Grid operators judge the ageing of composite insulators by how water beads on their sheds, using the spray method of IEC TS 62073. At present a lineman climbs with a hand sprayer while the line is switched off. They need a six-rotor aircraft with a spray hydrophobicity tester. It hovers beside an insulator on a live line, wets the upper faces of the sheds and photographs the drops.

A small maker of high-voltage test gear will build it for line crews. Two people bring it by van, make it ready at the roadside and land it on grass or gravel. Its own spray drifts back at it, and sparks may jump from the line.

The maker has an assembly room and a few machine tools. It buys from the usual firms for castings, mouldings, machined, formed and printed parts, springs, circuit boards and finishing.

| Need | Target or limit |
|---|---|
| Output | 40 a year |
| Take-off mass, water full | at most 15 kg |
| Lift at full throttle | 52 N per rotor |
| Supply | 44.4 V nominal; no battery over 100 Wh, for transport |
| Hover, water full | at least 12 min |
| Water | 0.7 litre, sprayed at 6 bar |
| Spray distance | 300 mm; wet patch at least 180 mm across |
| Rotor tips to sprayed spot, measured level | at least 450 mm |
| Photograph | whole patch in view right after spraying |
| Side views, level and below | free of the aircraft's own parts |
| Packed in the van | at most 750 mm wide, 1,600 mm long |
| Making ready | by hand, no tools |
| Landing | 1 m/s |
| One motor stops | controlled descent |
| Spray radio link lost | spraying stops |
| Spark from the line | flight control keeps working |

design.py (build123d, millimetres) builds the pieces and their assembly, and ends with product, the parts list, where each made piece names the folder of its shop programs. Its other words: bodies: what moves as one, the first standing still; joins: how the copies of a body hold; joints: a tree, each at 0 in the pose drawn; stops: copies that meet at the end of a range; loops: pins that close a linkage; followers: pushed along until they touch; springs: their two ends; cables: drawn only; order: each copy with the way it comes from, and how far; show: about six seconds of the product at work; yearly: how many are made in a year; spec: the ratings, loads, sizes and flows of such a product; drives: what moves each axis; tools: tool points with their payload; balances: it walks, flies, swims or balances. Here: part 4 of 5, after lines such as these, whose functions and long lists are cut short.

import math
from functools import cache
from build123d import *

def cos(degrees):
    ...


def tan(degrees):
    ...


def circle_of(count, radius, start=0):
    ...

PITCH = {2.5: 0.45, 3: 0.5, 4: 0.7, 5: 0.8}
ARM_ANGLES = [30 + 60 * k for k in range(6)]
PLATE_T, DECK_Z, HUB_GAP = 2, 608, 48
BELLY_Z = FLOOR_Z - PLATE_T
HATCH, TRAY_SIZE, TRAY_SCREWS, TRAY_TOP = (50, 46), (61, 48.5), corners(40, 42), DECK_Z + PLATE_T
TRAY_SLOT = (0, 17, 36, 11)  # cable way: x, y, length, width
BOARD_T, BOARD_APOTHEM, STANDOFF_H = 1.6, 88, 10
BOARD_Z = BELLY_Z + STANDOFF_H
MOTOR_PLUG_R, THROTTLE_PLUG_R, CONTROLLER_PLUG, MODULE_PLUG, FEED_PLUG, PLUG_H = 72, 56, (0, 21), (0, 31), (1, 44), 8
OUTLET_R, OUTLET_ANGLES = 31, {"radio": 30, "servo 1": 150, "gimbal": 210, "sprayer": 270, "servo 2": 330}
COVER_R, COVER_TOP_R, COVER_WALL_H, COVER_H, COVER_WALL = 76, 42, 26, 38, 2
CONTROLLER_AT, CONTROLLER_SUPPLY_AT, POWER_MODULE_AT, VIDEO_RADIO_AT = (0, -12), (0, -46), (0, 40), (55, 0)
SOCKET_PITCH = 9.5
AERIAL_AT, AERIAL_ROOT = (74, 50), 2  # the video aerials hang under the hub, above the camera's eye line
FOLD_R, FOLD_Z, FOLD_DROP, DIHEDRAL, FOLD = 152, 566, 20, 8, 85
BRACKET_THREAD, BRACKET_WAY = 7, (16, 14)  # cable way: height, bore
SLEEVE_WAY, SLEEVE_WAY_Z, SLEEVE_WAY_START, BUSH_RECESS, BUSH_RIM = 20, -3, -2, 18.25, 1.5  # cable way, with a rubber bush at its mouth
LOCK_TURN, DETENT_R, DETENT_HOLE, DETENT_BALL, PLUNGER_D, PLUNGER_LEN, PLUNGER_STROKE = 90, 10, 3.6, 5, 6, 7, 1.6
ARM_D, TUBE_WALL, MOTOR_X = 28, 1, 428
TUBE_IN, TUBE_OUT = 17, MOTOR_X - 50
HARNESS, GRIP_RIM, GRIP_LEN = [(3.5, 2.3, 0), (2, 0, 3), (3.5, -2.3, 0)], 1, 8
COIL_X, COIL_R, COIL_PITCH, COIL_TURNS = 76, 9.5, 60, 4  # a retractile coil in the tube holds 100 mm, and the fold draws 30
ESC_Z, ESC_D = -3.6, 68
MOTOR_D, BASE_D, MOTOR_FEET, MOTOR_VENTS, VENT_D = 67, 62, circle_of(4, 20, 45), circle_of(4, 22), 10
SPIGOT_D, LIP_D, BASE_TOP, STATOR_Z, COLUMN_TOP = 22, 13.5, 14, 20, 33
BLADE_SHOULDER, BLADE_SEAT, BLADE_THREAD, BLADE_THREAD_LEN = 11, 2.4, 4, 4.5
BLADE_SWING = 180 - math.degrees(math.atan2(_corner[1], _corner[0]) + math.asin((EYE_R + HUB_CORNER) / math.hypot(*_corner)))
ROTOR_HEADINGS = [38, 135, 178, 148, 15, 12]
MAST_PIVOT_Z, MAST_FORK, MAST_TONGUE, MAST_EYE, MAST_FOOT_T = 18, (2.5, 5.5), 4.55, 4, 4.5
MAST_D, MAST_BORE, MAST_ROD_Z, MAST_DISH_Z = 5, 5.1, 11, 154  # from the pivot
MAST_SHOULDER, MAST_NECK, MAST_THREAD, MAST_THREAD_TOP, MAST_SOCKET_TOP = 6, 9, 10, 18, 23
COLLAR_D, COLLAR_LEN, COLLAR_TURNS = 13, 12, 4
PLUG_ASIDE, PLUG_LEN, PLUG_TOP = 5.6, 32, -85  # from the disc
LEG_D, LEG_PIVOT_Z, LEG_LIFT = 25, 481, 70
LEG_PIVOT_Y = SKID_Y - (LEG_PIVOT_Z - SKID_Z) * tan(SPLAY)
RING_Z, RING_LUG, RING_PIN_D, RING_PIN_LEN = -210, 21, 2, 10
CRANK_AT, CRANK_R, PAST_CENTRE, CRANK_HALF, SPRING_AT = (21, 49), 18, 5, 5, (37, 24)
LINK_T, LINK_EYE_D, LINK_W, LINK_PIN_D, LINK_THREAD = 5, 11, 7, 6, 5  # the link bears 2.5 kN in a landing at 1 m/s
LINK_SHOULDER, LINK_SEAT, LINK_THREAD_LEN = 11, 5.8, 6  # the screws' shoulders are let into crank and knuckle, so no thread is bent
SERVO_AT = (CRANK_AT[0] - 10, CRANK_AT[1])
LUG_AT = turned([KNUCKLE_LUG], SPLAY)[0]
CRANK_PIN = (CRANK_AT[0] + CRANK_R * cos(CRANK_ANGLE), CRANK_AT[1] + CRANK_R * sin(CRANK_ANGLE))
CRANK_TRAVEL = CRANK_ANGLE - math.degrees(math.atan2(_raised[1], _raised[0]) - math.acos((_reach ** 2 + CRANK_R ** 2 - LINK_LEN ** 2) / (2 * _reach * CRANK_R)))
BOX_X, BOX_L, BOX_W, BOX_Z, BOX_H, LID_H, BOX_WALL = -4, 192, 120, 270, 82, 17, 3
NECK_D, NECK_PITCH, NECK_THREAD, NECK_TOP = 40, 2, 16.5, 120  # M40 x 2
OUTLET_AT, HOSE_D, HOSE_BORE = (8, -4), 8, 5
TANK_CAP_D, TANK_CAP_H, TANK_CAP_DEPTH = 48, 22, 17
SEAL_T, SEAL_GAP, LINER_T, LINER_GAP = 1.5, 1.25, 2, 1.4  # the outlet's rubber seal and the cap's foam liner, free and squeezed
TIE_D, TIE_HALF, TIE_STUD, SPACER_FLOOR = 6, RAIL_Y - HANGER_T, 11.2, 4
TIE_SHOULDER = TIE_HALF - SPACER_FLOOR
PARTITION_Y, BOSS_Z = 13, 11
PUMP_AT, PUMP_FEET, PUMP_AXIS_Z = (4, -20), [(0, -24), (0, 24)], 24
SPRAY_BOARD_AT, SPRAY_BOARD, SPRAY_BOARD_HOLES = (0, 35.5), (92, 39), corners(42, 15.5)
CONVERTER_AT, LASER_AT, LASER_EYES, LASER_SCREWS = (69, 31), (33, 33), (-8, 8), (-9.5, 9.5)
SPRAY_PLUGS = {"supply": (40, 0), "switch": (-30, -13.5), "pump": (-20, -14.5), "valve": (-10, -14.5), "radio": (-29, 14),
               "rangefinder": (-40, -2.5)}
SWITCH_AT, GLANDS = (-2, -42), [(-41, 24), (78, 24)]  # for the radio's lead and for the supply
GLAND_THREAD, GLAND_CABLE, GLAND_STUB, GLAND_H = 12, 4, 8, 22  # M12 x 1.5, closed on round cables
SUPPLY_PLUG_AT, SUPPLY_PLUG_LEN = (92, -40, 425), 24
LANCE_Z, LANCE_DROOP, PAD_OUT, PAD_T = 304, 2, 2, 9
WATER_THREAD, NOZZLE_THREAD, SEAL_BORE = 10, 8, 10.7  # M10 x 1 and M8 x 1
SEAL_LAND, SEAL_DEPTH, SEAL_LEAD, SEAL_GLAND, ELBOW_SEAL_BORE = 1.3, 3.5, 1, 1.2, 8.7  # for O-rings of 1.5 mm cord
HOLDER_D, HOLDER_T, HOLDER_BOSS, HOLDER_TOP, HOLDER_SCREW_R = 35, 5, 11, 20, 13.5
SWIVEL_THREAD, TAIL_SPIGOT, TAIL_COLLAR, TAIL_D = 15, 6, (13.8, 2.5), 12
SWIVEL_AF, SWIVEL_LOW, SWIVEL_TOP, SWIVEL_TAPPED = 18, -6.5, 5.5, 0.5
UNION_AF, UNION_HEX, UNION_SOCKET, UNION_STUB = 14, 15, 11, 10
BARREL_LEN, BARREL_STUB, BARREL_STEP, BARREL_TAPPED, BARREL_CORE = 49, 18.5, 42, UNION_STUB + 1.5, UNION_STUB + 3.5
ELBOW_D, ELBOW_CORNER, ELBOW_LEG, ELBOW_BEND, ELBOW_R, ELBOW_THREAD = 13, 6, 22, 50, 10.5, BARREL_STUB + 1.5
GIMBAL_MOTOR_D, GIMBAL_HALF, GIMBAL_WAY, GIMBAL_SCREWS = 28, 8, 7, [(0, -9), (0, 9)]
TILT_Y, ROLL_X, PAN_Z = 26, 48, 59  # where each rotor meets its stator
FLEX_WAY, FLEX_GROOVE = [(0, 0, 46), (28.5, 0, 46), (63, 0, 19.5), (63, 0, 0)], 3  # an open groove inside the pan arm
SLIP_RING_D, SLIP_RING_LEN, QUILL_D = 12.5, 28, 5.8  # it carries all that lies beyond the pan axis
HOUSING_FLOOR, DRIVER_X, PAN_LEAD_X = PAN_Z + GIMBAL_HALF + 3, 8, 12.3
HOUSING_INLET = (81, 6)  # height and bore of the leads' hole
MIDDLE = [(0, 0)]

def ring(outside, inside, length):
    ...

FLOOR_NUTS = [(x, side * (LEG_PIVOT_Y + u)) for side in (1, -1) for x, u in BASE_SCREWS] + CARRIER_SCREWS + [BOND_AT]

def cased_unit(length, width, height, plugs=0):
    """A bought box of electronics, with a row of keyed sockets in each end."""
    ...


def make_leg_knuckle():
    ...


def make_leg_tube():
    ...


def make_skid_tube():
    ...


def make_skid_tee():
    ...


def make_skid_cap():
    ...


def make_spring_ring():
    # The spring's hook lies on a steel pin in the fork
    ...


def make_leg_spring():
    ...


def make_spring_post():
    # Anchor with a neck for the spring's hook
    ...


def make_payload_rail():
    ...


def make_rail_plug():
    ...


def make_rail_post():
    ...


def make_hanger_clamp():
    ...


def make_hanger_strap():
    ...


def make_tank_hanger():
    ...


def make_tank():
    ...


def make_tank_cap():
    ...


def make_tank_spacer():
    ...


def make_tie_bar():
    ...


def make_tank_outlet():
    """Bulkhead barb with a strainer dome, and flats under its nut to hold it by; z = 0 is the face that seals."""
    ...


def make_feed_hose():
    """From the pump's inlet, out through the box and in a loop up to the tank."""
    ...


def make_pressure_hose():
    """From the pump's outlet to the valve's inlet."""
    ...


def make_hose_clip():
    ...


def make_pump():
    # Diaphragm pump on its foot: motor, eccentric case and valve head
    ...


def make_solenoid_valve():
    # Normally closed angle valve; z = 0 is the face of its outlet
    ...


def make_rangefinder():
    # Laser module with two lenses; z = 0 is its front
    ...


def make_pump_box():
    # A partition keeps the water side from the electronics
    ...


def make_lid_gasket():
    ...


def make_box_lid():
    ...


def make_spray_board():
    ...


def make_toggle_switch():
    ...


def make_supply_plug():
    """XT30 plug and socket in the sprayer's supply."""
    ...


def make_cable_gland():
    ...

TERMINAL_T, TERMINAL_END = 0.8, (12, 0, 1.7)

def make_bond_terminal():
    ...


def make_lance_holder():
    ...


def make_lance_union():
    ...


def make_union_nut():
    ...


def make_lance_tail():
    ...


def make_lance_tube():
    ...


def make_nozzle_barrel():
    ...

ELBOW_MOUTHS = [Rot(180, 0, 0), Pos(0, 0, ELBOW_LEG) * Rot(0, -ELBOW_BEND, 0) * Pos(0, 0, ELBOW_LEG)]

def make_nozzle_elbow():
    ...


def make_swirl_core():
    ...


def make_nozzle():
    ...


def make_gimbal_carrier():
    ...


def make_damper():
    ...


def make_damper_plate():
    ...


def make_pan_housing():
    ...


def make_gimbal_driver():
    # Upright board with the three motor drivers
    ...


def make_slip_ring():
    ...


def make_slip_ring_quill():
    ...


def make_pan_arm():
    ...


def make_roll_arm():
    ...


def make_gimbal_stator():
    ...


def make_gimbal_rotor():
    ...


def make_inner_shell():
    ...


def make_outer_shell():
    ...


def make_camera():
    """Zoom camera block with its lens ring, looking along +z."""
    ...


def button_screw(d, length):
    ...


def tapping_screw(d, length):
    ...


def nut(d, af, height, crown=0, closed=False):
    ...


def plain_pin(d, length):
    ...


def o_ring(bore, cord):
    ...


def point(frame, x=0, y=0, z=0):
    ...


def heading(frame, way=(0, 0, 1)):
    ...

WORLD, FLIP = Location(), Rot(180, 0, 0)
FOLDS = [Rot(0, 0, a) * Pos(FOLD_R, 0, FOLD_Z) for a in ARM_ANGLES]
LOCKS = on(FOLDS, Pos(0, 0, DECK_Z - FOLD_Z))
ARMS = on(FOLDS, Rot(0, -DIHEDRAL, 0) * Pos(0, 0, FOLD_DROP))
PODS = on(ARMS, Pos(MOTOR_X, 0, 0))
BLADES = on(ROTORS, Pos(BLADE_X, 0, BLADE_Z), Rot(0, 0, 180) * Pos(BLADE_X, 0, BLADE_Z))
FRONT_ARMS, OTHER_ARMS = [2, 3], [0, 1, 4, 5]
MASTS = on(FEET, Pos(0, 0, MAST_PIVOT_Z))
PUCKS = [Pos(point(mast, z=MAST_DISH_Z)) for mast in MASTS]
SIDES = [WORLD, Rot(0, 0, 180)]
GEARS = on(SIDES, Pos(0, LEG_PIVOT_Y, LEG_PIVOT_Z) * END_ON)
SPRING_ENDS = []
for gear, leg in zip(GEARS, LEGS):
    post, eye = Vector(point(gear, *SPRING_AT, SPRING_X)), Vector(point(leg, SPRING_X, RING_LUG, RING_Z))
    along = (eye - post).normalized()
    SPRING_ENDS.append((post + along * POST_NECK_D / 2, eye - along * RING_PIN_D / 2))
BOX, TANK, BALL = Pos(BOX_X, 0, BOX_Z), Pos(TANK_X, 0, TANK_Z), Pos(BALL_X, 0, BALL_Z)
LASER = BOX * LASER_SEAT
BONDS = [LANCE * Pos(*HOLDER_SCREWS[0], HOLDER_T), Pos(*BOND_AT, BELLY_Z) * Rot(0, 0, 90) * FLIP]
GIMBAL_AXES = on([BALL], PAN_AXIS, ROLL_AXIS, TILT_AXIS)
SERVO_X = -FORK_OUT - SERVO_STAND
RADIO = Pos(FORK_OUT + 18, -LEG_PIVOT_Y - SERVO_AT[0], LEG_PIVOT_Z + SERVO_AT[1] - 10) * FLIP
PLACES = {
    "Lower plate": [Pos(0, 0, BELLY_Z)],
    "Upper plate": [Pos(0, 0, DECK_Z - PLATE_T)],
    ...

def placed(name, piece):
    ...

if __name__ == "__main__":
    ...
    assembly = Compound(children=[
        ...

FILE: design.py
        *placed("Spring post", make_spring_post()),  # Spring post
        *placed("Leg spring", make_leg_spring()),  # Leg spring
        *placed("Leg knuckle", make_leg_knuckle()),  # Leg knuckle
        *placed("Leg tube", make_leg_tube()),  # Leg tube
        *placed("Knuckle screw", button_screw(3, 4)),  # Knuckle screw
        *placed("Spring ring", make_spring_ring()),  # Spring ring
        *placed("Ring pin", plain_pin(RING_PIN_D + 0.04, RING_PIN_LEN)),  # Ring pin
        *placed("Leg clamp screw", tapping_screw(2.9, 13)),  # Leg clamp screw
        *placed("Skid tee", make_skid_tee()),  # Skid tee
        *placed("Tee bolt", button_screw(4, 40)),  # Tee bolt
        *placed("Tee nut", nut(4, 7, 3.2, 1.8)),  # Tee nut
        *placed("Skid tube", make_skid_tube()),  # Skid tube
        *placed("Skid screw", tapping_screw(2.9, 9.5)),  # Skid screw
        *placed("Skid cap", make_skid_cap()),  # Skid cap
        *placed("Payload rail", make_payload_rail()),  # Payload rail
        *placed("Rail plug", make_rail_plug()),  # Rail plug
        *placed("Rail post", make_rail_post()),  # Rail post
        *placed("Post screw", button_screw(3, 12)),  # Post screw
        *placed("Rail screw", tapping_screw(2.9, 9.5)),  # Rail screw
        *placed("Hanger clamp", make_hanger_clamp()),  # Hanger clamp
        *placed("Hanger clamp screw", button_screw(3, 14)),  # Hanger clamp screw
        *placed("Hanger screw", button_screw(3, 8)),  # Hanger screw
        *placed("Strap bolt", button_screw(3, 12)),  # Strap bolt
        *placed("Strap nut", nut(3, 5.5, 2.4, 1.6)),  # Strap nut
        *placed("Hanger strap", make_hanger_strap()),  # Hanger strap
        *placed("Strap screw", tapping_screw(2.9, 9.5)),  # Strap screw
        *placed("Tank hanger", make_tank_hanger()),  # Tank hanger
        *placed("Tank", make_tank()),  # Tank
        *placed("Tank cap", make_tank_cap()),  # Tank cap
        *placed("Cap seal", ring(NECK_D, 33, LINER_T)),  # Cap seal
        *placed("Tank outlet", make_tank_outlet()),  # Tank outlet
        *placed("Outlet seal", ring(18, WATER_THREAD, SEAL_T)),  # Outlet seal
        *placed("Outlet nut", nut(WATER_THREAD, 16, 5)),  # Outlet nut
        *placed("Tie bar", make_tie_bar()),  # Tie bar
        *placed("Tank spacer", make_tank_spacer()),  # Tank spacer
        *placed("Tie nut", nut(4, 7, 3.2, 4.8, True)),  # Tie nut
        *placed("Feed hose", make_feed_hose()),  # Feed hose
        *placed("Pressure hose", make_pressure_hose()),  # Pressure hose
        *placed("Hose clip", make_hose_clip()),  # Hose clip
        *placed("Pump box", make_pump_box()),  # Pump box
        *placed("Lid gasket", make_lid_gasket()),  # Lid gasket
        *placed("Box lid", make_box_lid()),  # Box lid
        *placed("Box lid screw", tapping_screw(2.9, 13)),  # Box lid screw
        *placed("Pump", make_pump()),  # Pump
        *placed("Pump screw", tapping_screw(2.9, 9.5)),  # Pump screw
        *placed("Solenoid valve", make_solenoid_valve()),  # Solenoid valve
        *placed("Spray board", make_spray_board()),  # Spray board
        *placed("Spray board screw", tapping_screw(2.9, 9.5)),  # Spray board screw
        *placed("Converter", cased_unit(34, 28, 20)),  # Converter
        *placed("Rangefinder", make_rangefinder()),  # Rangefinder
        *placed("Rangefinder screw", button_screw(2.5, 8)),  # Rangefinder screw
        *placed("Spray radio", cased_unit(30, 22, 18, 1)),  # Spray radio
        *placed("Toggle switch", make_toggle_switch()),  # Toggle switch
        *placed("Switch nut", nut(6, 8, 1.6)),  # Switch nut
        *placed("Cable gland", make_cable_gland()),  # Cable gland
        *placed("Gland nut", nut(GLAND_THREAD, 18, 6)),  # Gland nut
        *placed("Supply plug", make_supply_plug()),  # Supply plug
        *placed("Lance holder", make_lance_holder()),  # Lance holder
        *placed("Holder screw", tapping_screw(2.9, 13)),  # Holder screw
        *placed("Bond terminal", make_bond_terminal()),  # Bond terminal
        *placed("Bond screw", button_screw(3, 6)),  # Bond screw
        *placed("Lance tail", make_lance_tail()),  # Lance tail
        *placed("Union nut", make_union_nut()),  # Union nut
        *placed("Lance union", make_lance_union()),  # Lance union
        *placed("Lance tube", make_lance_tube()),  # Lance tube
        *placed("Lance seal", o_ring(8, 1.5)),  # Lance seal
        *placed("Nozzle barrel", make_nozzle_barrel()),  # Nozzle barrel
        *placed("Nozzle elbow", make_nozzle_elbow()),  # Nozzle elbow
        *placed("Nozzle seal", o_ring(6, 1.5)),  # Nozzle seal
        *placed("Nozzle", make_nozzle()),  # Nozzle
        *placed("Swirl core", make_swirl_core()),  # Swirl core
        *placed("Gimbal carrier", make_gimbal_carrier()),  # Gimbal carrier
        *placed("Carrier screw", button_screw(3, 6)),  # Carrier screw
        *placed("Damper", make_damper()),  # Damper
        *placed("Damper plate", make_damper_plate()),  # Damper plate
        *placed("Pan housing", make_pan_housing()),  # Pan housing
        *placed("Housing screw", tapping_screw(2.9, 9.5)),  # Housing screw
        *placed("Gimbal driver", make_gimbal_driver()),  # Gimbal driver
        *placed("Slip ring", make_slip_ring()),  # Slip ring
        *placed("Slip ring quill", make_slip_ring_quill()),  # Slip ring quill
        *placed("Gimbal stator", make_gimbal_stator()),  # Gimbal stator
        *placed("Gimbal rotor", make_gimbal_rotor()),  # Gimbal rotor
        *placed("Gimbal stator screw", button_screw(2.5, 6)),  # Gimbal stator screw
        *placed("Gimbal rotor screw", button_screw(2.5, 6)),  # Gimbal rotor screw
        *placed("Pan arm", make_pan_arm()),  # Pan arm
        *placed("Roll arm", make_roll_arm()),  # Roll arm
        *placed("Inner shell", make_inner_shell()),  # Inner shell
        *placed("Outer shell", make_outer_shell()),  # Outer shell
        *placed("Shell screw", tapping_screw(2.2, 9.5)),  # Shell screw
        *placed("Camera", make_camera()),  # Camera
    ])


# ================================================================ the product
def every(name):
    return [f"{name}-{k + 1}" for k in range(len(PLACES[name]))]


def share(name, k, each=1):
    """The copies of a piece that belong to arm, leg or mast number k."""
    return every(name)[k * each:(k + 1) * each]


def one(name, k=0):
    return every(name)[k]


def mount(k):
    return one("Red motor mount", FRONT_ARMS.index(k)) if k in FRONT_ARMS else one("Black motor mount", OTHER_ARMS.index(k))


def blade(b):
    return one("Right blade" if b // 2 % 2 else "Left blade", b // 4 * 2 + b % 2)


def made(name, material, finish, folder=None, **more):
    return {name: {"folder": folder or name.lower().replace(" ", "_"), "material": material, "finish": finish, **more}}


def bought(name, what, finish=None, grams=None, **more):
    return {name: {"bought": what, **({"finish": finish} if finish else {}), **({"grams": grams} if grams else {}), **more}}


def thread(male, d, pitch, z0, z1, at=MIDDLE):
    return [{"male": male, "d": d, "pitch": pitch, "from": [x, y, z0], "to": [x, y, z1]} for x, y in at]


ALLOY, STRONG_ALLOY, SHEET_ALLOY, NYLON = "aluminium 6061-T6", "aluminium 7075-T6", "aluminium 5052-H32", "PA12"
BLACK, ANODISED, CARBON, RED, WHITE, PALE = "#1c1c1f plastic", "#1b1b1e anodised", "#2b2b2f anodised", "#d8202a plastic", "#f2f2f0 plastic", "#c3c9c1 plastic"
DARK_STEEL, STAINLESS, SPRING_STEEL = "blackened steel", "stainless steel 304", "stainless spring steel 301"
MOTOR, SERVO = "frameless outer-rotor brushless motor 6010, 130 rpm/V, 44 V 900 W", "retract servo 7.4 V 3 A, 3.4 N m, steel gears, potentiometer, flatted output"
PLUNGER, SLIP_RING = "ball plunger 6 x 7, smooth body, 1.6 stroke, 6 to 12 N", "capsule slip ring 12.5 x 28, 24 ways, 1 A"
GIMBAL_MOTOR = "gimbal motor 2804, hollow shaft, with bearings and encoder, 12 V 0.4 A"

pieces = {
    **made("Lower plate", STRONG_ALLOY, CARBON), **made("Upper plate", STRONG_ALLOY, CARBON), **made("Avionics tray", STRONG_ALLOY, CARBON),
    **made("Power board", "FR4", "green"), **made("Spray board", "FR4", "green"),
    **made("Battery bay", NYLON, BLACK), **made("Top cover", NYLON, "#2a2b2e plastic"),
    **made("Arm bracket", STRONG_ALLOY, ANODISED), **made("Arm sleeve", ALLOY, ANODISED), **made("Arm tube", ALLOY, CARBON), **made("Arm clip", NYLON, BLACK),
    **made("Lock shaft", "stainless steel 303", "stainless steel"), **made("Lock knob", NYLON, RED),
    **made("Red motor mount", NYLON, RED, "motor_mount"), **made("Black motor mount", NYLON, BLACK, "motor_mount"),
    **made("Mount lid", NYLON, BLACK), **made("Lamp lens", "PETG", "#b4f5d2 plastic"),
    **made("Motor base", ALLOY, ANODISED), **made("Motor bell", ALLOY, ANODISED), **made("Bearing spacer", ALLOY, "aluminium"),
    **made("Shaft spacer", ALLOY, "aluminium"),
    **made("Motor shaft", "stainless steel 303", "stainless steel"), **made("Blade hub", STRONG_ALLOY, ANODISED), **made("Hub strap", STRONG_ALLOY, ANODISED),
    **made("Left blade", "PA6-GF30", "#3c3e46 plastic"), **made("Right blade", "PA6-GF30", "#3c3e46 plastic"),
    **made("Mast foot", NYLON, BLACK), **made("Mast rod", ALLOY, ANODISED),
    **made("Mast hinge", ALLOY, ANODISED, threads=thread(True, MAST_THREAD, 1, MAST_THREAD_TOP, MAST_NECK)),
    **made("Mast collar", ALLOY, ANODISED, threads=thread(False, MAST_THREAD, 1, 0, COLLAR_LEN)),
    **made("Antenna dish", NYLON, WHITE), **made("Antenna cap", NYLON, WHITE),
    **made("Servo cheek", ALLOY, ANODISED), **made("Spring cheek", ALLOY, ANODISED), **made("Retract base", STRONG_ALLOY, ANODISED),
    **made("Leg knuckle", STRONG_ALLOY, ANODISED),
    **made("Crank", STRONG_ALLOY, ANODISED), **made("Retract link", STRONG_ALLOY, ANODISED), **made("Crank shaft", "stainless steel 303", "stainless steel"),
    **made("Leg tube", ALLOY, CARBON), **made("Skid tube", ALLOY, CARBON), **made("Skid tee", NYLON, BLACK),
    **made("Skid cap", "rubber EPDM", "black rubber"),
    **made("Spring ring", NYLON, BLACK), **made("Aerial foot", NYLON, BLACK), **made("Leg spring", "stainless steel 304", "stainless steel"),
    **made("Payload rail", ALLOY, CARBON), **made("Rail post", NYLON, BLACK), **made("Hanger clamp", ALLOY, "aluminium"),
    **made("Hanger strap", SHEET_ALLOY, "aluminium"), **made("Tank hanger", "stainless steel 304", "stainless steel"),
    **made("Tank", "HDPE", "#dde2e2 plastic", threads=thread(True, NECK_D, NECK_PITCH, NECK_TOP, NECK_TOP - NECK_THREAD)),
    **made("Tank cap", "acetal (POM)", BLACK, threads=thread(False, NECK_D, NECK_PITCH, 0, TANK_CAP_DEPTH - 5)), **made("Tank spacer", ALLOY, "aluminium"),
    **made("Tie bar", "stainless steel 303", "stainless steel", threads=[t for s in (-1, 1) for t in thread(True, 4, PITCH[4], s * (TIE_SHOULDER + 1.5),
            s * (TIE_SHOULDER + TIE_STUD))]),
    **made("Pump box", NYLON, PALE), **made("Box lid", NYLON, PALE), **made("Lid gasket", "foam", "#b5bab4 rubber"),
    **made("Lance holder", "stainless steel 303", "stainless steel",
           threads=thread(True, WATER_THREAD, 1, -PAD_T - SEAL_DEPTH, -PAD_T - 10) + thread(True, SWIVEL_THREAD, 1, HOLDER_TOP, HOLDER_BOSS + 2)),
    **made("Lance tail", "brass C360", "brass"),
    **made("Union nut", "brass C360", "brass", threads=thread(False, SWIVEL_THREAD, 1, SWIVEL_LOW, SWIVEL_TAPPED)),
    **made("Lance union", "brass C360", "brass", threads=thread(True, WATER_THREAD, 1, -SEAL_DEPTH, -UNION_STUB)),
    **made("Lance tube", "stainless steel 304", "stainless steel"),
    **made("Nozzle barrel", "brass C360", "brass", threads=thread(False, WATER_THREAD, 1, SEAL_DEPTH, BARREL_TAPPED)
           + thread(True, NOZZLE_THREAD, 1, BARREL_LEN + SEAL_DEPTH, BARREL_LEN + BARREL_STUB)),
    **made("Nozzle elbow", "acetal (POM)", BLACK, threads=[{"male": False, "d": NOZZLE_THREAD, "pitch": 1, "from": point(m, z=-SEAL_DEPTH),
            "to": point(m, z=-ELBOW_THREAD)} for m in ELBOW_MOUTHS]),
    **made("Nozzle", "acetal (POM)", BLACK, threads=thread(True, NOZZLE_THREAD, 1, -SEAL_DEPTH, -BARREL_STUB)), **made("Swirl core", "brass C360", "brass"),
    **made("Gimbal carrier", SHEET_ALLOY, "aluminium"), **made("Damper plate", SHEET_ALLOY, "aluminium"),
    **made("Pan housing", NYLON, BLACK), **made("Pan arm", NYLON, BLACK), **made("Roll arm", NYLON, BLACK),
    **made("Inner shell", NYLON, "#dedfdc plastic"), **made("Outer shell", NYLON, "#dedfdc plastic"),

    **bought("Battery", "hard-cased smart lithium battery pack 22.2 V 4500 mAh with protection, thermistor, precharge, power button and isolated CAN", BLACK, 595),
    **bought("Battery socket", "blade connector for battery, 60 A, with 4 signal pins", BLACK, 6),
    **bought("Flight controller", "flight controller with inertial unit and barometer, 18 V 5 W", "#3a3b40 plastic", 66),
    **bought("Controller supply", "power unit for the flight controller, 44 V to 18 V 1 A", "#3a3b40 plastic", 14),
    **bought("Power module", "power module 44 V to 18 V 5 A and 7.4 V 6 A, fused", "aluminium", 45),
    **bought("Inertial unit", "inertial measuring unit 5 V", "aluminium", 40),
    **bought("Bus module", "CAN bus hub 5 V", WHITE, 6),
    **bought("Status lamp", "status LED module with USB socket 5 V", "#9a9ca0 plastic", 4),
    **bought("Video radio", "video and control radio 2.4 GHz, 18 V 8 W", "#3a3b40 plastic", 70),
    **bought("Satellite receiver", "satellite receiver with patch antenna and compass 5 V", "green", 22),
    **bought("Receiver plug", "in-line connector, 4 poles, keyed", BLACK, 2),
    **bought("Supply plug", "in-line connector XT30, keyed", BLACK, 2),
    **bought("Harness bush", "rubber cable bush 11 x 14", "black rubber", material="rubber EPDM"),
    **bought("Bracket grip", "split cable grommet 14, holes 2 x 3.5 and 2", "black rubber", material="rubber EPDM"),
    **bought("Tube grip", "split cable grommet 26, holes 2 x 3.5 and 2", "black rubber", material="rubber EPDM"),
    **bought("Rail plug", "end plug for tube 12 x 1", "black rubber", material="rubber EPDM"),
    **bought("Bond terminal", "crimp ring terminal M3, 1.5 mm2", "tin", material="copper"),
    **bought("Floor grommet", "rubber grommet 27 x 30 x 2", "black rubber", material="rubber EPDM"),
    **bought("Deck grommet", "oval rubber grommet 36 x 11 x 2", "black rubber", material="rubber EPDM"),
    **bought("Video aerial", "blade antenna 2.4 GHz", "#34353a plastic", 9),
    **bought("Speed controller", "sinusoidal speed controller 52 V 25 A with LED", "green", 55),
    **bought("Stator", MOTOR, "copper", 105), **bought("Magnet ring", MOTOR, "steel", 42),
    **bought("Bearing outer ring", "BEARING 688"), **bought("Bearing inner ring", "BEARING 688"),
    **bought("Crank bush", "sintered bronze bush 10 x 14 x 6", "bronze", material="sintered bronze"),
    **bought("Motor sleeve", "headed compression limiter 3.2 x 5 x 4, head 9 x 1", "stainless steel", material=STAINLESS),
    **bought("Mount insert", "INSERT M3x4"), **bought("Knob pin", "ISO2338 3x10"),
    **bought("Lock ring", "round wire snap ring for 8 mm shaft, DIN 7993 A", "stainless steel", material=SPRING_STEEL, flexible=True),
    **bought("Detent plunger", PLUNGER, "stainless steel", material="stainless steel"),
    **bought("Detent ball", PLUNGER, "stainless steel", material="stainless steel 420"),
    **bought("Slip ring", SLIP_RING, BLACK, 6), **bought("Slip ring quill", SLIP_RING, BLACK, 1),
    **bought("Ring pin", "spring pin 2 x 10, ISO 8752", "stainless steel", material=SPRING_STEEL),
    **bought("Shaft shim", "bearing spacer ring 8 x 10.4 x 3", "steel", material="steel"),
    **bought("Servo case", SERVO, BLACK, 66), **bought("Servo output", SERVO, "steel", material="steel"),
    **bought("Servo spacer", "spacer 3.2 x 6 x 12", "aluminium", material=ALLOY),
    **bought("Cross pin", "spring pin 2.5 x 18, ISO 8752", "stainless steel", material=SPRING_STEEL),
    **bought("Gimbal stator", GIMBAL_MOTOR, ANODISED, 16, threads=thread(False, 2.5, 0.45, GIMBAL_HALF, GIMBAL_HALF - 4, GIMBAL_SCREWS)),
    **bought("Gimbal rotor", GIMBAL_MOTOR, ANODISED, 12, threads=thread(False, 2.5, 0.45, -GIMBAL_HALF, 4 - GIMBAL_HALF, GIMBAL_SCREWS)),
    **bought("Gimbal driver", "three-axis gimbal driver board 18 V 1.5 A", "green", 7),
    **bought("Camera", "zoom camera block with lens and inertial sensor 5 V 3 W", "#2c2d31 plastic", 55),
    **bought("Damper", "gimbal damping ball, silicone", "black rubber", material="silicone"),
    **bought("Pump", "diaphragm pump 12 V 24 W, 0.6 MPa, with bypass", "#3a3b40 plastic", 380),
    **bought("Solenoid valve", "solenoid valve 12 V 5 W, normally closed, 0.8 MPa", "brass", 120, threads=thread(False, WATER_THREAD, 1, -SEAL_DEPTH, -12)),
    **bought("Converter", "potted isolated converter 44 V to 12 V 5 A", "aluminium", 40),
    **bought("Rangefinder", "laser rangefinder module 5 V 0.5 W", BLACK, 30, threads=thread(False, 2.5, 0.45, 0, -6, [(0, y) for y in LASER_SCREWS])),
    **bought("Spray radio", "433 MHz serial radio module 5 V, in polyimide wrap", "#9a5a22 plastic", 14),
    **bought("Toggle switch", "miniature toggle switch 28 V 6 A, M6 x 0.75 bush", "chrome", 4, threads=thread(True, 6, 0.75, 5, -3)),

    **bought("Switch nut", "panel nut M6 x 0.75", "chrome", material="brass", threads=thread(False, 6, 0.75, 0, 1.6)),
    **bought("Cable gland", "GLAND M12", BLACK, material="PA6"), **bought("Gland nut", "ISO4035 M12x1.5", BLACK, material="PA6"),
    **bought("Feed hose", "hose 8 x 5, EPDM", "black rubber", material="rubber EPDM", tube=HOSE_D),
    **bought("Pressure hose", "braided hose 8 x 5, EPDM, 1.5 MPa", "black rubber", material="rubber EPDM", tube=HOSE_D),
    **bought("Tank outlet", "bulkhead barb M10 x 1 with 0.3 mm strainer", WHITE, material="PP", threads=thread(True, WATER_THREAD, 1, 0, -12)),
    **bought("Hose clip", "ear hose clip 8 mm", "stainless steel", material=STAINLESS),
    **bought("Outlet nut", "ISO4035 M10x1", "stainless steel", material=STAINLESS), **bought("Tie nut", "DIN1587 M4", "stainless steel", material=STAINLESS),
    **bought("Outlet seal", "sealing washer 10 x 18 x 1.5, EPDM", "black rubber", material="rubber EPDM"),
    **bought("Cap seal", "cap liner 33 x 40 x 2, closed-cell EPDM foam", "black rubber", material="foam"),
    **bought("Lance seal", "ORING 8x1.5"), **bought("Nozzle seal", "ORING 6x1.5"),
    **bought("Pivot pin", "clevis pin 5 x 47 with clip groove", "stainless steel", material="stainless steel"),
    **bought("Pivot clip", "DIN6799 4", "stainless steel", material=SPRING_STEEL),
    **bought("Pivot bush", "sintered bronze bush 5 x 7 x 10", "bronze", material="sintered bronze"), **bought("Stop pin", "ISO2338 6x18"),
    **bought("Blade screw", "shoulder screw 5 x 11, M4, class 12.9, zinc flake", DARK_STEEL, material="alloy steel 42CrMo4",
             threads=thread(True, BLADE_THREAD, PITCH[BLADE_THREAD], -BLADE_SHOULDER, -BLADE_SHOULDER - BLADE_THREAD_LEN)),
    **bought("Link screw", "shoulder screw 6 x 11, M5, class 12.9, zinc flake", DARK_STEEL, material="alloy steel 42CrMo4",
             threads=thread(True, LINK_THREAD, PITCH[LINK_THREAD], -LINK_SHOULDER, -LINK_SHOULDER - LINK_THREAD_LEN)),
    **bought("Spring post", "spring anchor post M4 with a 2.5 mm neck", "stainless steel", material="stainless steel", threads=thread(True, 4, 0.7, 0, -5)),
    **bought("Lock washer", "wave spring washer 8.4 x 14 x 0.15, free 1.4, 25 N/mm", "stainless steel", material=SPRING_STEEL),
    **bought("Blade wave washer", "wave spring washer 5.3 x 10 x 0.15, free 1.3, 40 N/mm", "stainless steel", material=SPRING_STEEL),
    **bought("Mast disc spring", "disc spring 8 x 3.2 x 0.4, free 0.6, 1200 N/mm", "stainless steel", material=SPRING_STEEL),
    **bought("Blade washer", "NYLON M5"),
    **bought("Board standoff", "STANDOFF M3x10"), **bought("Plate nut", "CLINCH M3", "stainless steel", material="stainless steel 420"),
    **bought("Mast nut", "ISO10511 M3", DARK_STEEL, material=STAINLESS), **bought("Strap nut", "ISO10511 M3", "stainless steel", material=STAINLESS),
    **bought("Tee nut", "ISO10511 M4", DARK_STEEL, material=STAINLESS),
}
# Blackened stainless. Each machine screw without a lock nut is set with thread locker, which joins leaves out
# Where a screw enters a tube it only keys the tube; the socket, bond or clamp round it takes the load
SCREWS = {
    "ISO7380 M3x3": ["Sleeve screw"],
    "ISO7380 M3x4": ["Knuckle screw"],
    "ISO7380 M3x6": ["Power board screw", "Carrier screw", "Tray screw", "Mount key screw", "Bond screw"],
    "ISO7380 M3x8": ["Deck screw", "Belly screw", "Knob screw", "Base screw", "Hanger screw", "Cover screw", "Mast foot screw"],
    "ISO7380 M3x10": ["Motor screw"],
    "ISO7380 M3x12": ["Post screw", "Strap bolt"],
    "ISO7380 M3x14": ["Hanger clamp screw"],
    "ISO7380 M3x16": ["Mast pivot screw"],
    "ISO7380 M3x20": ["Hub screw", "Servo screw"],
    "ISO7380 M4x40": ["Tee bolt"],
    "ISO10642 M3x10": ["Cheek screw"],
    "ISO7380 M2.5x6": ["Gimbal stator screw", "Gimbal rotor screw"],
    "ISO7380 M2.5x8": ["Rangefinder screw"],
    "TAPPING 2.2x9.5": ["Antenna screw", "Shell screw"],
    "TAPPING 2.9x9.5": ["Bay screw", "Skid screw", "Rail screw", "Strap screw", "Pump screw", "Spray board screw", "Housing screw"],
    "TAPPING 2.9x13": ["Arm clip screw", "Mount clamp screw", "Mount lid screw", "Leg clamp screw", "Box lid screw", "Holder screw"],
}
for standard, names in SCREWS.items():
    for name in names:
        pieces.update(bought(name, standard + " A2", DARK_STEEL, material=STAINLESS))

bodies, joins, joints, stops, loops, followers, springs, drives = {"frame": ["Lower plate-1"]}, [], [], [], [], [], [], []


def joint(name, base, frame, copies, axis=(0, 0, 1), kind="hinge", **more):
    bodies[name] = copies
    joints.append({"name": name, "type": kind, "on": base, "moves": name, "at": point(frame), "axis": heading(frame, axis), **more})


def members(k, **each):
    return [copy for name, count in each.items() for copy in share(name.replace("_", " "), k, count)]


for k in range(6):
    arm, lock, rotor, n = f"arm {k + 1}", f"lock {k + 1}", f"rotor {k + 1}", k + 1
    # An arm folds once its knob is turned and its blades are swung in along the tube
    stowed = {lock: LOCK_TURN, rotor: (ARM_ANGLES[k] + 90 - ROTOR_HEADINGS[k]) % 360, f"blade {2 * k + 1}": 75, f"blade {2 * k + 2}": -75}
    joint(lock, "frame", LOCKS[k], members(k, Lock_shaft=1, Lock_ring=1, Lock_knob=1, Knob_screw=1, Knob_pin=1, Detent_plunger=1), range=[0, LOCK_TURN],
          holds_by=[f"Detent ball-{n}", "Upper plate-1"])
    joint(f"detent {n}", lock, PLACES["Detent ball"][k], [f"Detent ball-{n}"], kind="slide", range=[0, PLUNGER_STROKE])
    followers.append({"joint": f"detent {n}", "between": [f"Detent ball-{n}", "Upper plate-1"], "toward": -1})
    stops += [{"joint": lock, "at": at, "between": [f"Knob pin-{n}", "Upper plate-1"]} for at in (0, LOCK_TURN)]
    joint(arm, "frame", FOLDS[k], [mount(k), *(["Arm clip-1", "Arm clip screw-1"] if k == 0 else []), *members(
        k, Arm_sleeve=1, Harness_bush=1, Pivot_bush=2, Arm_tube=1, Tube_grip=1, Sleeve_screw=1, Mount_clamp_screw=1, Mount_insert=1, Mount_key_screw=1,
        Mount_lid=1, Mount_lid_screw=2, Lamp_lens=1, Speed_controller=1, Motor_base=1, Motor_sleeve=4, Motor_screw=4, Stator=1, Bearing_outer_ring=2,
        Bearing_spacer=1)], (0, 1, 0), range=[0, FOLD], after=stowed, holds_by=[f"Lock shaft-{n}", f"Arm sleeve-{n}"])
    joint(rotor, arm, PODS[k], members(k, Motor_shaft=1, Bearing_inner_ring=2, Shaft_spacer=1, Shaft_shim=1, Motor_bell=1, Magnet_ring=1, Blade_hub=1,
                                       Hub_strap=1,
                                       Hub_screw=3, Blade_screw=2, Blade_washer=2, Blade_wave_washer=2))
    stops += [{"joint": arm, "at": 0, "between": [f"Arm sleeve-{n}", f"Arm bracket-{n}"]},
              {"joint": arm, "at": FOLD, "between": [f"Arm sleeve-{n}", "Lower plate-1"]}]
    drives.append({"joint": rotor, "by": [f"Stator-{n}", f"Magnet ring-{n}"], "rated": 0.9, "peak": 1.6, "speed": 30000, "brake": False})
    joins += [[f"Arm tube-{n}", f"Arm sleeve-{n}", "glue"], [mount(k), f"Arm tube-{n}", "clamp"], [f"Lamp lens-{n}", mount(k), "glue"],
              [f"Stator-{n}", f"Motor base-{n}", "glue"],
              [f"Magnet ring-{n}", f"Motor bell-{n}", "glue"], [f"Motor shaft-{n}", f"Motor bell-{n}", "press"],
              [f"Battery socket-{n}", "Power board-1", "solder"],
              [f"Battery-{n}", f"Battery bay-{n}", "snap"], [f"Board standoff-{n}", "Lower plate-1", "press"],
              [f"Bracket grip-{n}", f"Arm bracket-{n}", "press"], [f"Harness bush-{n}", f"Arm sleeve-{n}", "press"],
              [f"Tube grip-{n}", f"Arm tube-{n}", "press"], [f"Mount insert-{n}", mount(k), "press"],
              [one("Bearing outer ring", 2 * k + 1), f"Motor base-{n}", "press"],
              [f"Knob pin-{n}", f"Lock knob-{n}", "glue"], [f"Detent plunger-{n}", f"Lock knob-{n}", "glue"]]
    for b in (2 * k, 2 * k + 1):
        joint(f"blade {b + 1}", rotor, BLADES[b], [blade(b)], range=[-BLADE_SWING, BLADE_SWING], holds_by=[one("Blade wave washer", b), blade(b)])
        stops += [{"joint": f"blade {b + 1}", "at": at, "between": [blade(b), f"Blade hub-{n}"]} for at in (-BLADE_SWING, BLADE_SWING)]
        joins.append([one("Pivot bush", b), f"Arm sleeve-{n}", "press"])

for k in range(3):
    mast, n = f"mast {k + 1}", k + 1
    joint(mast, "frame", MASTS[k], members(k, Mast_hinge=1, Mast_rod=1, Receiver_plug=1, Antenna_dish=1, Satellite_receiver=1, Antenna_cap=1,
                                           Antenna_screw=2),
          (0, 1, 0), range=[0, 90], after={f"collar {n}": 360 * COLLAR_TURNS}, holds_by=[f"Mast collar-{n}", f"Mast foot-{n}"])
    joint(f"collar {n}", mast, MASTS[k], [f"Mast collar-{n}"], kind="screw", pitch=1, range=[0, 360 * (MAST_SOCKET_TOP - MAST_SHOULDER + 1)],
          comes_out=True)
    stops.append({"joint": f"collar {n}", "at": 0, "between": [f"Mast collar-{n}", f"Mast foot-{n}"]})
    stops += [{"joint": mast, "at": at, "between": [f"Mast hinge-{n}", f"Mast foot-{n}"]} for at in (0, 90)]
    joins += [[f"Mast rod-{n}", f"Mast hinge-{n}", "glue"], [f"Mast rod-{n}", f"Antenna dish-{n}", "glue"], [f"Receiver plug-{n}", f"Mast rod-{n}", "glue"]]

for k, gear in enumerate(GEARS):
    crank, link, leg, n = f"retract {k + 1}", f"link {k + 1}", f"leg {k + 1}", k + 1
    joint(crank, "frame", gear * Pos(CRANK_AT), [one("Link screw", 2 * k),
                                                 *members(k, Crank=1, Crank_shaft=1, Cross_pin=1, Servo_output=1)],
          (0, 0, -1), range=[0, CRANK_TRAVEL])
    joint(link, crank, gear * Pos(CRANK_PIN), [f"Retract link-{n}"])
    joint(leg, "frame", gear, [*share("Pivot bush", 6 + k, 2), one("Link screw", 2 * k + 1), *members(
        k, Leg_knuckle=1, Leg_tube=1, Knuckle_screw=1, Spring_ring=1, Ring_pin=1, Leg_clamp_screw=1, Skid_tee=1,
        Tee_bolt=1, Tee_nut=1, Skid_tube=1, Skid_screw=1, Skid_cap=2)])
    loops.append({"between": [link, leg], "at": point(gear, *LUG_AT), "axis": heading(gear)})
    stops.append({"joint": crank, "at": 0, "between": [f"Crank-{n}", f"Stop pin-{n}"]})
    springs.append({"copy": f"Leg spring-{n}", "from": ["frame", list(SPRING_ENDS[k][0])], "to": [leg, list(SPRING_ENDS[k][1])]})
    drives.append({"joint": crank, "by": [f"Servo case-{n}", f"Servo output-{n}"], "rated": 1.5, "peak": 3.4, "speed": 120, "brake": False})
    joins += [[f"Leg tube-{n}", f"Leg knuckle-{n}", "glue"], [f"Stop pin-{n}", f"Servo cheek-{n}", "press"],
              [f"Cross pin-{n}", f"Crank-{n}", "press"], [f"Cross pin-{n}", f"Crank shaft-{n}", "press"],
              [f"Aerial foot-{n}", "Lower plate-1", "glue"], [f"Video aerial-{n}", f"Aerial foot-{n}", "glue"]]
    joins += [[one("Crank bush", b), f"{cheek}-{n}", "press"] for b, cheek in enumerate(("Servo cheek", "Spring cheek"), 2 * k)]
    joins.append([f"Spring ring-{n}", f"Leg tube-{n}", "clamp"])
    joins += [[f"{name}-{n}", f"Skid tee-{n}", "glue"] for name in ("Leg tube", "Skid tube")] + [[f"Ring pin-{n}", f"Spring ring-{n}", "press"]]
    joins += [[plug, f"Payload rail-{n}", "press"] for plug in share("Rail plug", k, 2)]
    joins += [[bush, f"Leg knuckle-{n}", "press"] for bush in share("Pivot bush", 6 + k, 2)] + [[cap, f"Skid tube-{n}",
            "press"] for cap in share("Skid cap", k, 2)]
    joins += [[clamp, f"Payload rail-{n}", "clamp"] for clamp in (*share("Hanger clamp", k, 2), one("Hanger clamp", 4 + k))]

joint("pan", "frame", GIMBAL_AXES[0], ["Pan arm-1", "Slip ring quill-1", *members(0, Gimbal_rotor=1, Gimbal_rotor_screw=2),
                                       *members(1, Gimbal_stator=1, Gimbal_stator_screw=2)], range=[-320, 320])
joint("roll", "pan", GIMBAL_AXES[1], ["Roll arm-1", *members(1, Gimbal_rotor=1, Gimbal_rotor_screw=2),
                                      *members(2, Gimbal_stator=1, Gimbal_stator_screw=2)], range=[-30, 30])
joint("tilt", "roll", GIMBAL_AXES[2], ["Inner shell-1", "Outer shell-1", "Camera-1", *every("Shell screw"),
                                       *members(2, Gimbal_rotor=1, Gimbal_rotor_screw=2)], range=[-90, 30])
drives += [{"joint": name, "by": [one("Gimbal stator", k), one("Gimbal rotor", k)], "rated": 0.03, "peak": 0.06, "speed": speed, "brake": False}
           for k, (name, speed) in enumerate((("pan", 180), ("roll", 120), ("tilt", 120)))]

ON_TRAY, ON_DECK = ["Flight controller-1", "Controller supply-1", "Power module-1"], every("Inertial unit") + every("Bus module")
joins += [[unit, "Avionics tray-1", "glue"] for unit in ON_TRAY] + [[unit, "Upper plate-1", "glue"] for unit in ON_DECK]
joins += [["Video radio-1", "Lower plate-1", "glue"], ["Spray radio-1", "Servo case-2", "glue"], ["Converter-1", "Pump box-1", "glue"],
          ["Status lamp-1", "Top cover-1", "glue"],
          ["Gimbal driver-1", "Pan housing-1", "glue"], ["Arm clip-1", "Arm tube-1", "clamp"],
          ["Slip ring-1", "Pan housing-1", "glue"], ["Slip ring quill-1", "Gimbal rotor-1", "glue"],
          ["Lance tail-1", "Lance tube-1", "solder"], ["Lance union-1", "Lance tube-1", "solder"],
          ["Feed hose-1", "Pump-1", "press"], ["Feed hose-1", "Tank outlet-1", "press"], ["Pressure hose-1", "Pump-1", "press"],
          ["Pressure hose-1", "Solenoid valve-1", "press"],
          ["Swirl core-1", "Nozzle-1", "press"]]
joins += [[clip, "Pressure hose-1" if k < 2 else "Feed hose-1", "clamp"] for k, clip in enumerate(every("Hose clip"))]
joins += [[copy, "Lower plate-1" if k < len(FLOOR_NUTS) else "Upper plate-1", "press"] for k, copy in enumerate(every("Plate nut"))]
joins += [["Floor grommet-1", "Lower plate-1", "press"], ["Deck grommet-1", "Avionics tray-1", "press"]]
joins += [[damper, plate, "press"] for damper in every("Damper") for plate in ("Gimbal carrier-1", "Damper plate-1")]

# Rails
#   44.4 V, 120 A peak: three pairs of packs in series, joined on the power board; 20 A to each speed controller by an XT30 plug
#     The packs report charge, current and temperature by CAN and share a wake line: one button switches all six, and the flight
#     controller arms only when all are there and match
#   18 V, 1 A: controller supply, on a 2 A fuse of its own; the flight controller and nothing else, 0.3 A
#   18 V, 5 A: power module, on a 5 A fuse; video radio 0.44 A behind a 1 A fuse, gimbal driver 1.5 A behind a 2 A fuse
#   7.4 V, 6 A: power module; the two retract servos, 3 A each
#   12 V, 5 A: isolated converter in the pump box, which takes 1.7 A at most from the 44.4 V bus through a 3 A fuse of its own;
#     then fuse and toggle switch, whose JST VH plug fits no other header of the spray board; pump 2 A, valve 0.4 A
#   5 V: from the flight controller for receivers, inertial units and lamp; from the spray board for its radio and the rangefinder
# Drivers
#   Rotors: the speed controller under each motor, by three phase leads; supply and throttle come in the arm's harness
#   Retracts: pulses from the flight controller over the power board, one three-core lead each
#   Gimbal motors, their encoders and the camera: the gimbal driver; beyond the pan motor by a slip ring and one flexible circuit
#   Video: from the gimbal driver to the video radio, by a screened lead
#   Pump and valve: a relay each on the spray board, which drop out when the 433 MHz link is lost
#   Stop: any pack's button cuts all six, the toggle switch cuts the sprayer; in flight a stick command stops the rotors
#   Bond: a lead joins the lance to the hub, so a spark from the line passes by the valve's coil and the electronics
# The pairs to gimbal and rangefinder also carry two thin bus cores, which aren't drawn
cables = []
BLACK_LEAD, RED_LEAD, FLEX = "black rubber", "#a01c22 rubber", "#b0702a plastic"


def via(frame, *points, body="frame"):
    return [(body, Vector(point(frame, *p))) for p in points]


def lead(d, way, finish=BLACK_LEAD, radius=None):
    """A cable that runs straight from corner to corner, and rounds each as widely as there is room for, up to a radius."""
    runs = [b - a for (_, a), (_, b) in zip(way, way[1:])]
    bends = [0, *[tan(a.get_angle(b) / 2) for a, b in zip(runs, runs[1:])], 0]
    room = [run.length / (bends[k] + bends[k + 1] + 1e-9) for k, run in enumerate(runs)]
    through = [(*way[0], runs[0])]
    for k, (body, corner) in enumerate(way[1:-1], 1):
        reach = bends[k] * min(radius or 12 * d, room[k - 1], room[k])
        through += [(body, corner - runs[k - 1].normalized() * reach, runs[k - 1]), (body, corner + runs[k].normalized() * reach, runs[k])]
    through.append((*way[-1], runs[-1]))
    apart = [p for p, after in zip(through, through[1:]) if (after[1] - p[1]).length > 0.3] + through[-1:]
    cables.append({"d": d, "finish": finish, "through": [[body, [round(v, 2) for v in at], [round(v, 4) for v in run.normalized()]] for body, at,
                                                         run in apart]})


def pair(way, aside):
    """A red and a black core, one on each side of a way."""
    for side, finish in ((1, RED_LEAD), (-1, BLACK_LEAD)):
        lead(2, [(body, at + Vector(aside) * side) for body, at in way], finish)


POWER_BOARD, DECK, TRAY = Pos(0, 0, BOARD_Z + BOARD_T), Pos(0, 0, DECK_Z), Pos(0, 0, TRAY_TOP)
SPRAY_TOP = BOX * Pos(*SPRAY_BOARD_AT, BOSS_Z + BOARD_T)


def from_outlet(name, aside=0):
    """Up from a plug of the power board, over, and down through the middle of the hub."""
    return via(POWER_BOARD * Rot(0, 0, OUTLET_ANGLES[name]), (OUTLET_R, aside, PLUG_H), (OUTLET_R, aside, 24), (9, aside, 24), (9, aside, -22))


def from_spray_board(name, height):
    return via(SPRAY_TOP, (*SPRAY_PLUGS[name], PLUG_H), (*SPRAY_PLUGS[name], height - BOSS_Z - BOARD_T))


def controller_socket(end, k):
    y = CONTROLLER_AT[1] + SOCKET_PITCH * (k - 1.5)
    return via(TRAY, (end * 46, y, 10), (end * 28, y, 10))


for k, angle in enumerate(ARM_ANGLES):
    arm = f"arm {k + 1}"
    # Between its grips the harness slides through the sleeve's bush: the coil pays out as the arm folds, and draws it back
    corner = POWER_BOARD * Rot(0, 0, angle)
    for core, (d, y, z) in enumerate(HARNESS):
        if y:
            plug = via(corner, (MOTOR_PLUG_R + 14, y, 3.2), (MOTOR_PLUG_R + 24, y, 3.2))
        else:
            plug = via(corner, (THROTTLE_PLUG_R, 0, PLUG_H), (THROTTLE_PLUG_R, 0, 17.4))
        coil = [(COIL_X + COIL_PITCH * n / 6, u, v) for n, (u, v) in enumerate(circle_of(6, COIL_R / cos(30), 60 + 30 * core) * COIL_TURNS)]
        lead(d, plug + via(FOLDS[k], (-32, y, BRACKET_WAY[0] + z), (-11, y, BRACKET_WAY[0] + z))
             + via(ARMS[k], (10, y, SLEEVE_WAY_Z + z), (36, y, z), *coil, (TUBE_OUT - 26, y, z), (MOTOR_X - 40, y, z), (MOTOR_X - 24, y, ESC_Z + BOARD_T + d / 2),
                   body=arm), RED_LEAD if y > 0 else BLACK_LEAD, 30)
    for x, y in circle_of(3, 1.9):
        lead(3.2, via(PODS[k] * Pos(MOTOR_VENTS[0]), (x, y, ESC_Z + BOARD_T), (x, y, STATOR_Z - 2.5), body=arm))

# From the video radio's outer sockets toward the aerials, measured from the hub's underside
AERIAL_WAYS = [[(85, 14.25, -10.5), (99, 14.25, -10.5), (99, 32, -16)], [(25, -14.25, -10.5), (16, -14.25, -10.5), (0, -24, -9)]]
for k, side in enumerate(SIDES):
    servo_y, servo_z = LEG_PIVOT_Y + SERVO_AT[0] - 20, LEG_PIVOT_Z + SERVO_AT[1]
    lead(3, from_outlet(f"servo {k + 1}")[:3] + via(side, (-7.8, 4.5, BELLY_Z - 20), (-14, 45, servo_z + 3), (SERVO_X - 16, 75, servo_z),
                                                    (SERVO_X - 16, servo_y, servo_z)))
    (x, y), low = AERIAL_AT, BELLY_Z - 28
    lead(2, via(Pos(0, 0, BELLY_Z), *AERIAL_WAYS[k]) + via(side, (x, y - 18, low), (x, y - 8, low)), radius=8)
lead(3, from_outlet("radio")[:3] + via(WORLD, (7.8, SOCKET_PITCH / 2, BELLY_Z - 10.5), (VIDEO_RADIO_AT[0] - 30, SOCKET_PITCH / 2, BELLY_Z - 10.5)))

# Red and black pairs hang from the hub to the gimbal and to the pump box
for aside, finish in ((-1.1, RED_LEAD), (1.1, BLACK_LEAD)):
    lead(2, from_outlet("gimbal", aside) + via(Pos(0, 0, aside), (-36, -26 + aside, 460), (-56, -30, 420), (-100, -30, 416), (-136, -26, 426))
         + via(BALL * Pos(0, aside, 0), (36, 0, HOUSING_INLET[0] - 1), (DRIVER_X + 1.2, 0, HOUSING_INLET[0] - 1)), finish)
    plug = Pos(SUPPLY_PLUG_AT) * Pos(aside, 0, 0)
    lead(2, from_outlet("sprayer", aside) + via(Pos(aside, 0, aside), (20, -36, 524), (86, -40, 524), (100, -40, 490)) + via(plug,
            (0, 0, SUPPLY_PLUG_LEN + 12), (0, 0, SUPPLY_PLUG_LEN)), finish)
x, y = GLANDS[1]
lead(GLAND_CABLE, via(Pos(SUPPLY_PLUG_AT), (0, 0, 0), (0, 0, -26)) + via(BOX, (x, y, BOX_H + 46), (x, y, BOX_H + GLAND_H), (x, y, BOX_WALL + 20)))
lead(2, via(WORLD, (VIDEO_RADIO_AT[0] - 30, -SOCKET_PITCH / 2, BELLY_Z - 10.5), (13, -SOCKET_PITCH / 2, BELLY_Z - 10.5), (8, -8, 520),
            (-34, -20, 464), (-56, -24, 425), (-100, -24, 421), (-134, -20, 431))
     + via(BALL, (36, 0, HOUSING_INLET[0] + 1.5), (DRIVER_X + 1.2, 0, HOUSING_INLET[0] + 1.5)))

# The pan motor and the slip ring have their leads to the driver; the flexible circuit beyond has a branch for each other motor and the camera
groove_x, groove_y = ROLL_X - GIMBAL_HALF - 3.2, TILT_Y + GIMBAL_HALF + 2.8
HOUSING = BALL * Pos(0, 0, HOUSING_FLOOR)
lead(1, via(HOUSING, (DRIVER_X + 1.2, 0, 13), (PAN_LEAD_X, 0, 9), (PAN_LEAD_X, 0, -3)), FLEX, 4)
lead(2, via(HOUSING, (DRIVER_X, 0, SLIP_RING_LEN + 8), (0, 0, SLIP_RING_LEN + 8), (0, 0, SLIP_RING_LEN)), FLEX)
to_roll = via(BALL, (0, 0, PAN_Z - GIMBAL_HALF), *FLEX_WAY, body="pan")
to_tilt = to_roll + via(BALL, (groove_x, 0, 0), (groove_x, 22, 0), (31.5, 31.5, 0), (22, groove_y, 0), (0, groove_y, 0), body="roll")
for way, axis, body in zip((to_roll, to_tilt), GIMBAL_AXES[1:], ("pan", "roll")):
    lead(0.8, way + via(axis, (0, 0, GIMBAL_HALF - 1), (GIMBAL_WAY / 2 - 0.5, 0, 2), body=body), FLEX, 4)
lead(1.2, to_tilt + via(BALL, (0, 12, 0), body="tilt"), FLEX, 4)

# Each receiver's lead leaves the rim of its disc, and has a plug beside the mast
RECEIVER_LOOPS = [[(-42, 0, 5.8), (-34, 0, -25), (-PLUG_ASIDE, 0, -72)]] * 2 + [[(-46, 0, 5.8), (-44, 0, -20), (-PLUG_ASIDE, 0, -20)]]
RECEIVER_ENDS = [[(74, 40, 2), (114, 34, 4.5), (114, 11, 4.5)], [(-104, 44, 2), (-128, 42, 4.5), (-128, 24, 4.5), (-111, 24, 4.5)],
                 [(-16, -86, 3), (4, -83, 11), (22.5, -83, 11)]]
for k, puck in enumerate(PUCKS):
    mast, plug = f"mast {k + 1}", [(-PLUG_ASIDE, 0, PLUG_TOP), (-PLUG_ASIDE, 0, PLUG_TOP - PLUG_LEN)]
    lead(2.5, via(puck, (-22, 0, 5.8), (-32, 0, 5.8), *RECEIVER_LOOPS[k], plug[0], body=mast))
    lead(2.5, via(puck, plug[1], (-PLUG_ASIDE, 0, PLUG_TOP - PLUG_LEN - 3), (-14, 0, -140), body=mast) + via(puck,
            (-22, 0, 16 - MAST_DISH_Z - MAST_PIVOT_Z)) + via(DECK, *RECEIVER_ENDS[k]))

# On the deck and under the cover
lead(2.5, via(DECK, (49.5, -83, 11), (92, -83, 6), (92, -68, 4.5), (73, -68, 4.5)))
lead(2.5, via(DECK, (63, -68, 4.5), (39.3, -68, 3.5), (28.5, -49.4, 3.5), (38, -36, 19), (47, -24, 19)) + controller_socket(1, 2))
lead(2.5, via(DECK, (114, 1, 4.5), (114, -16, 4.5), (92, -16, 3.5), (78, 0, 3.5), (58, 0, 3.5)) + controller_socket(1, 3))
lead(2.5, via(DECK, (-101, 24, 4.5), (-86, 24, 4.5), (-80, 0, 3.5), (-58, 0, 3.5)) + controller_socket(-1, 3))
lead(2.5, via(DECK, (22.5, 83, 11), (-47.9, 83, 3.5), (-28.5, 49.4, 3.5), (-44, 26, 8), (-46, 8, 18)) + controller_socket(-1, 2))
lead(2, via(DECK * Rot(0, 0, 240), (COVER_R * cos(30) - 8, 0, 14), (48, 0, 14)) + via(TRAY, (-46, -38, 11)) + controller_socket(-1, 0))
# Three leads rise from the power board through the tray, and unplug on top of it
slot_y, supply_y = TRAY_SLOT[1], CONTROLLER_SUPPLY_AT[1]
lead(2.5, via(TRAY, (12, supply_y, 6), (30, supply_y, 6), (46, -38, 10)) + controller_socket(1, 0))
lead(2.5, via(POWER_BOARD, (*FEED_PLUG, PLUG_H), (*FEED_PLUG, 26)) + via(TRAY, (0, slot_y, -12), (0, slot_y, 24), (-30, -24, 24), (-30, supply_y, 20),
                                                                          (-30, supply_y, 6), (-12, supply_y, 6)))
lead(3.5, via(POWER_BOARD, (*CONTROLLER_PLUG, PLUG_H), (*CONTROLLER_PLUG, 17)) + via(TRAY, (8, slot_y, -10), (8, slot_y, 22), (46, slot_y - 4, 22))
     + controller_socket(1, 1))
lead(4, via(POWER_BOARD, (*MODULE_PLUG, PLUG_H), (*MODULE_PLUG, 17)) + via(TRAY, (-8, slot_y, -8), (-8, slot_y, 14), (-38, slot_y, 14),
                                                                            (-38, POWER_MODULE_AT[1] + SOCKET_PITCH / 2, 8),
                                                                            (-20, POWER_MODULE_AT[1] + SOCKET_PITCH / 2, 7)))

# In and round the pump box
pair(from_spray_board("supply", 42) + via(BOX, (CONVERTER_AT[0] - 8, SPRAY_BOARD_AT[1], 42), (CONVERTER_AT[0] - 8, SPRAY_BOARD_AT[1], BOX_WALL + 20)),
     (0, 1.25, 0))
pair(from_spray_board("pump", 54) + via(BOX, (-20, 3, 54), (-48, -4, 36), (-48, -32, 35), (PUMP_AT[0] - 32, -32, 35)), (1.25, 0, 1))
pair(from_spray_board("valve", 49) + via(BOX, (-11, 3, 49), (-42, 5, 46), (-42, -34, 43), (-65, -34, 41)), (1.25, 0, 1))
pair(from_spray_board("switch", 52) + via(BOX, (-29, 5, 52), (-37, -12, 51), (-36, -46, 50), (*SWITCH_AT, 50), (*SWITCH_AT, BOX_H - 17)), (2, 0, 1))
pair(from_spray_board("rangefinder", LASER_AT[1] + 12) + via(LASER, (0, 0, -38)), (0, 1.25, 0))
x, y = GLANDS[0]
lead(GLAND_CABLE, from_spray_board("radio", 36) + via(BOX, (x, y, 62), (x, y, BOX_H - GLAND_STUB), (x, y, BOX_H + GLAND_H), (x, y, BOX_H + 48))
     + via(WORLD, (20, 5, 368), (56, -20, 380), (68, -60, 455), (72, -100, 478)) + via(RADIO, (32, 0, 9), (11, 0, 9)))
x, _, z = TERMINAL_END
lead(2, via(BONDS[0], (x - 4, 0, z), (x + 26, 0, z)) + via(WORLD, (-84, 22, 400), (-58, 52, 500)) + via(BONDS[1], (x + 14, 0, z), (x - 4, 0, z)))
lead(1.5, via(RADIO, (-9, 0, 18), (-9, 0, 42), (-20, 2, 70), (-16, 4, 106)), "#6a3026 rubber")  # the spray radio's wire aerial

UP, DOWN, OUT, IN, LEFT, RIGHT = (0, 0, 1), (0, 0, -1), (1, 0, 0), (-1, 0, 0), (0, 1, 0), (0, -1, 0)


def first(copy):
    return {"put": [copy]}


def put(copies, frame=WORLD, way=UP, travel=60):
    return {"put": [copies] if isinstance(copies, str) else copies, "from": heading(frame, way), "travel": travel}


def along_axis(copies, travel=20):
    """Steps for screws, nuts and bushes, which come along their own axis; those that come the same way share a step."""
    ways = {}
    for copy in copies:
        name, _, n = copy.rpartition("-")
        ways.setdefault(tuple(round(v, 4) + 0.0 for v in heading(PLACES[name][int(n) - 1])), []).append(copy)
    return [{"put": some, "from": list(way), "travel": travel} for way, some in ways.items()]


def group(name, *steps):
    return {"group": name, "steps": list(steps)}


def bearing(k):
    return [one("Bearing outer ring", k), one("Bearing inner ring", k)]


def pinned(k, frame):
    return [put(one("Pivot pin", k), PLACES["Pivot pin"][k], UP, 55), put(one("Pivot clip", k), PLACES["Pivot clip"][k], IN, 12)]


def arm_steps(k):
    n, pod = k + 1, PODS[k]
    clip = [put("Arm clip-1", pod, IN, 200), *along_axis(["Arm clip screw-1"])] if k == 0 else []
    return [
        group(f"bell {n}", first(f"Motor bell-{n}"), put(f"Magnet ring-{n}", pod, DOWN, 25)),
        group(f"motor {n}", first(f"Motor base-{n}"), put(bearing(2 * k + 1), pod, DOWN, 30),
              put([f"Bearing spacer-{n}", f"Shaft spacer-{n}"], pod, DOWN, 25), put(bearing(2 * k), pod, DOWN, 10),
              put(f"Stator-{n}", pod, UP, 20), put(f"Motor shaft-{n}", pod, DOWN, 40), put(f"Shaft shim-{n}", pod, UP, 15), put(f"@bell {n}", pod, UP, 35)),
        group(f"sleeve {n}", first(f"Arm sleeve-{n}"), *along_axis(share("Pivot bush", k, 2), 15), put(f"Harness bush-{n}", pod, IN, 12)),
        group(f"bracket {n}", first(f"Arm bracket-{n}"), put(f"Lock shaft-{n}", way=DOWN, travel=65), put(f"Lock ring-{n}", travel=12),
              put(f"Bracket grip-{n}", FOLDS[k], IN, 12)),
        group(f"knob {n}", first(f"Lock knob-{n}"), put(f"Knob pin-{n}", way=DOWN, travel=12),
              put([f"Detent plunger-{n}", f"Detent ball-{n}"], way=DOWN, travel=12)),
        group(f"tube {n}", first(f"Arm tube-{n}"), put(f"Tube grip-{n}", pod, OUT, 12)),
        group(f"arm {n}", first(mount(k)), *along_axis([f"Mount insert-{n}"]), put(f"@motor {n}", pod, UP, 15), put(share("Motor sleeve", k, 4), pod, DOWN, 25),
              *along_axis(share("Motor screw", k, 4), 30), put(f"Lamp lens-{n}", pod, DOWN, 20),
              put(f"Speed controller-{n}", pod, DOWN, 25), put(f"Mount lid-{n}", pod, DOWN, 15), *along_axis(share("Mount lid screw", k, 2)),
              put(f"@tube {n}", pod, IN, 35), *along_axis([f"Mount key screw-{n}", f"Mount clamp screw-{n}"]), *clip,
              put(f"@sleeve {n}", pod, IN, 35), *along_axis([f"Sleeve screw-{n}"]), put(f"@bracket {n}"), *pinned(k, FOLDS[k]))]


def propeller_steps(k):
    n, pod = k + 1, PODS[k]
    return [put(copies, pod, UP, 20) for copies in (f"Blade hub-{n}", share("Blade washer", k, 2), [blade(2 * k), blade(2 * k + 1)],
                                                    share("Blade wave washer", k, 2),
                                                    f"Hub strap-{n}", share("Hub screw", k, 3) + share("Blade screw", k, 2))]
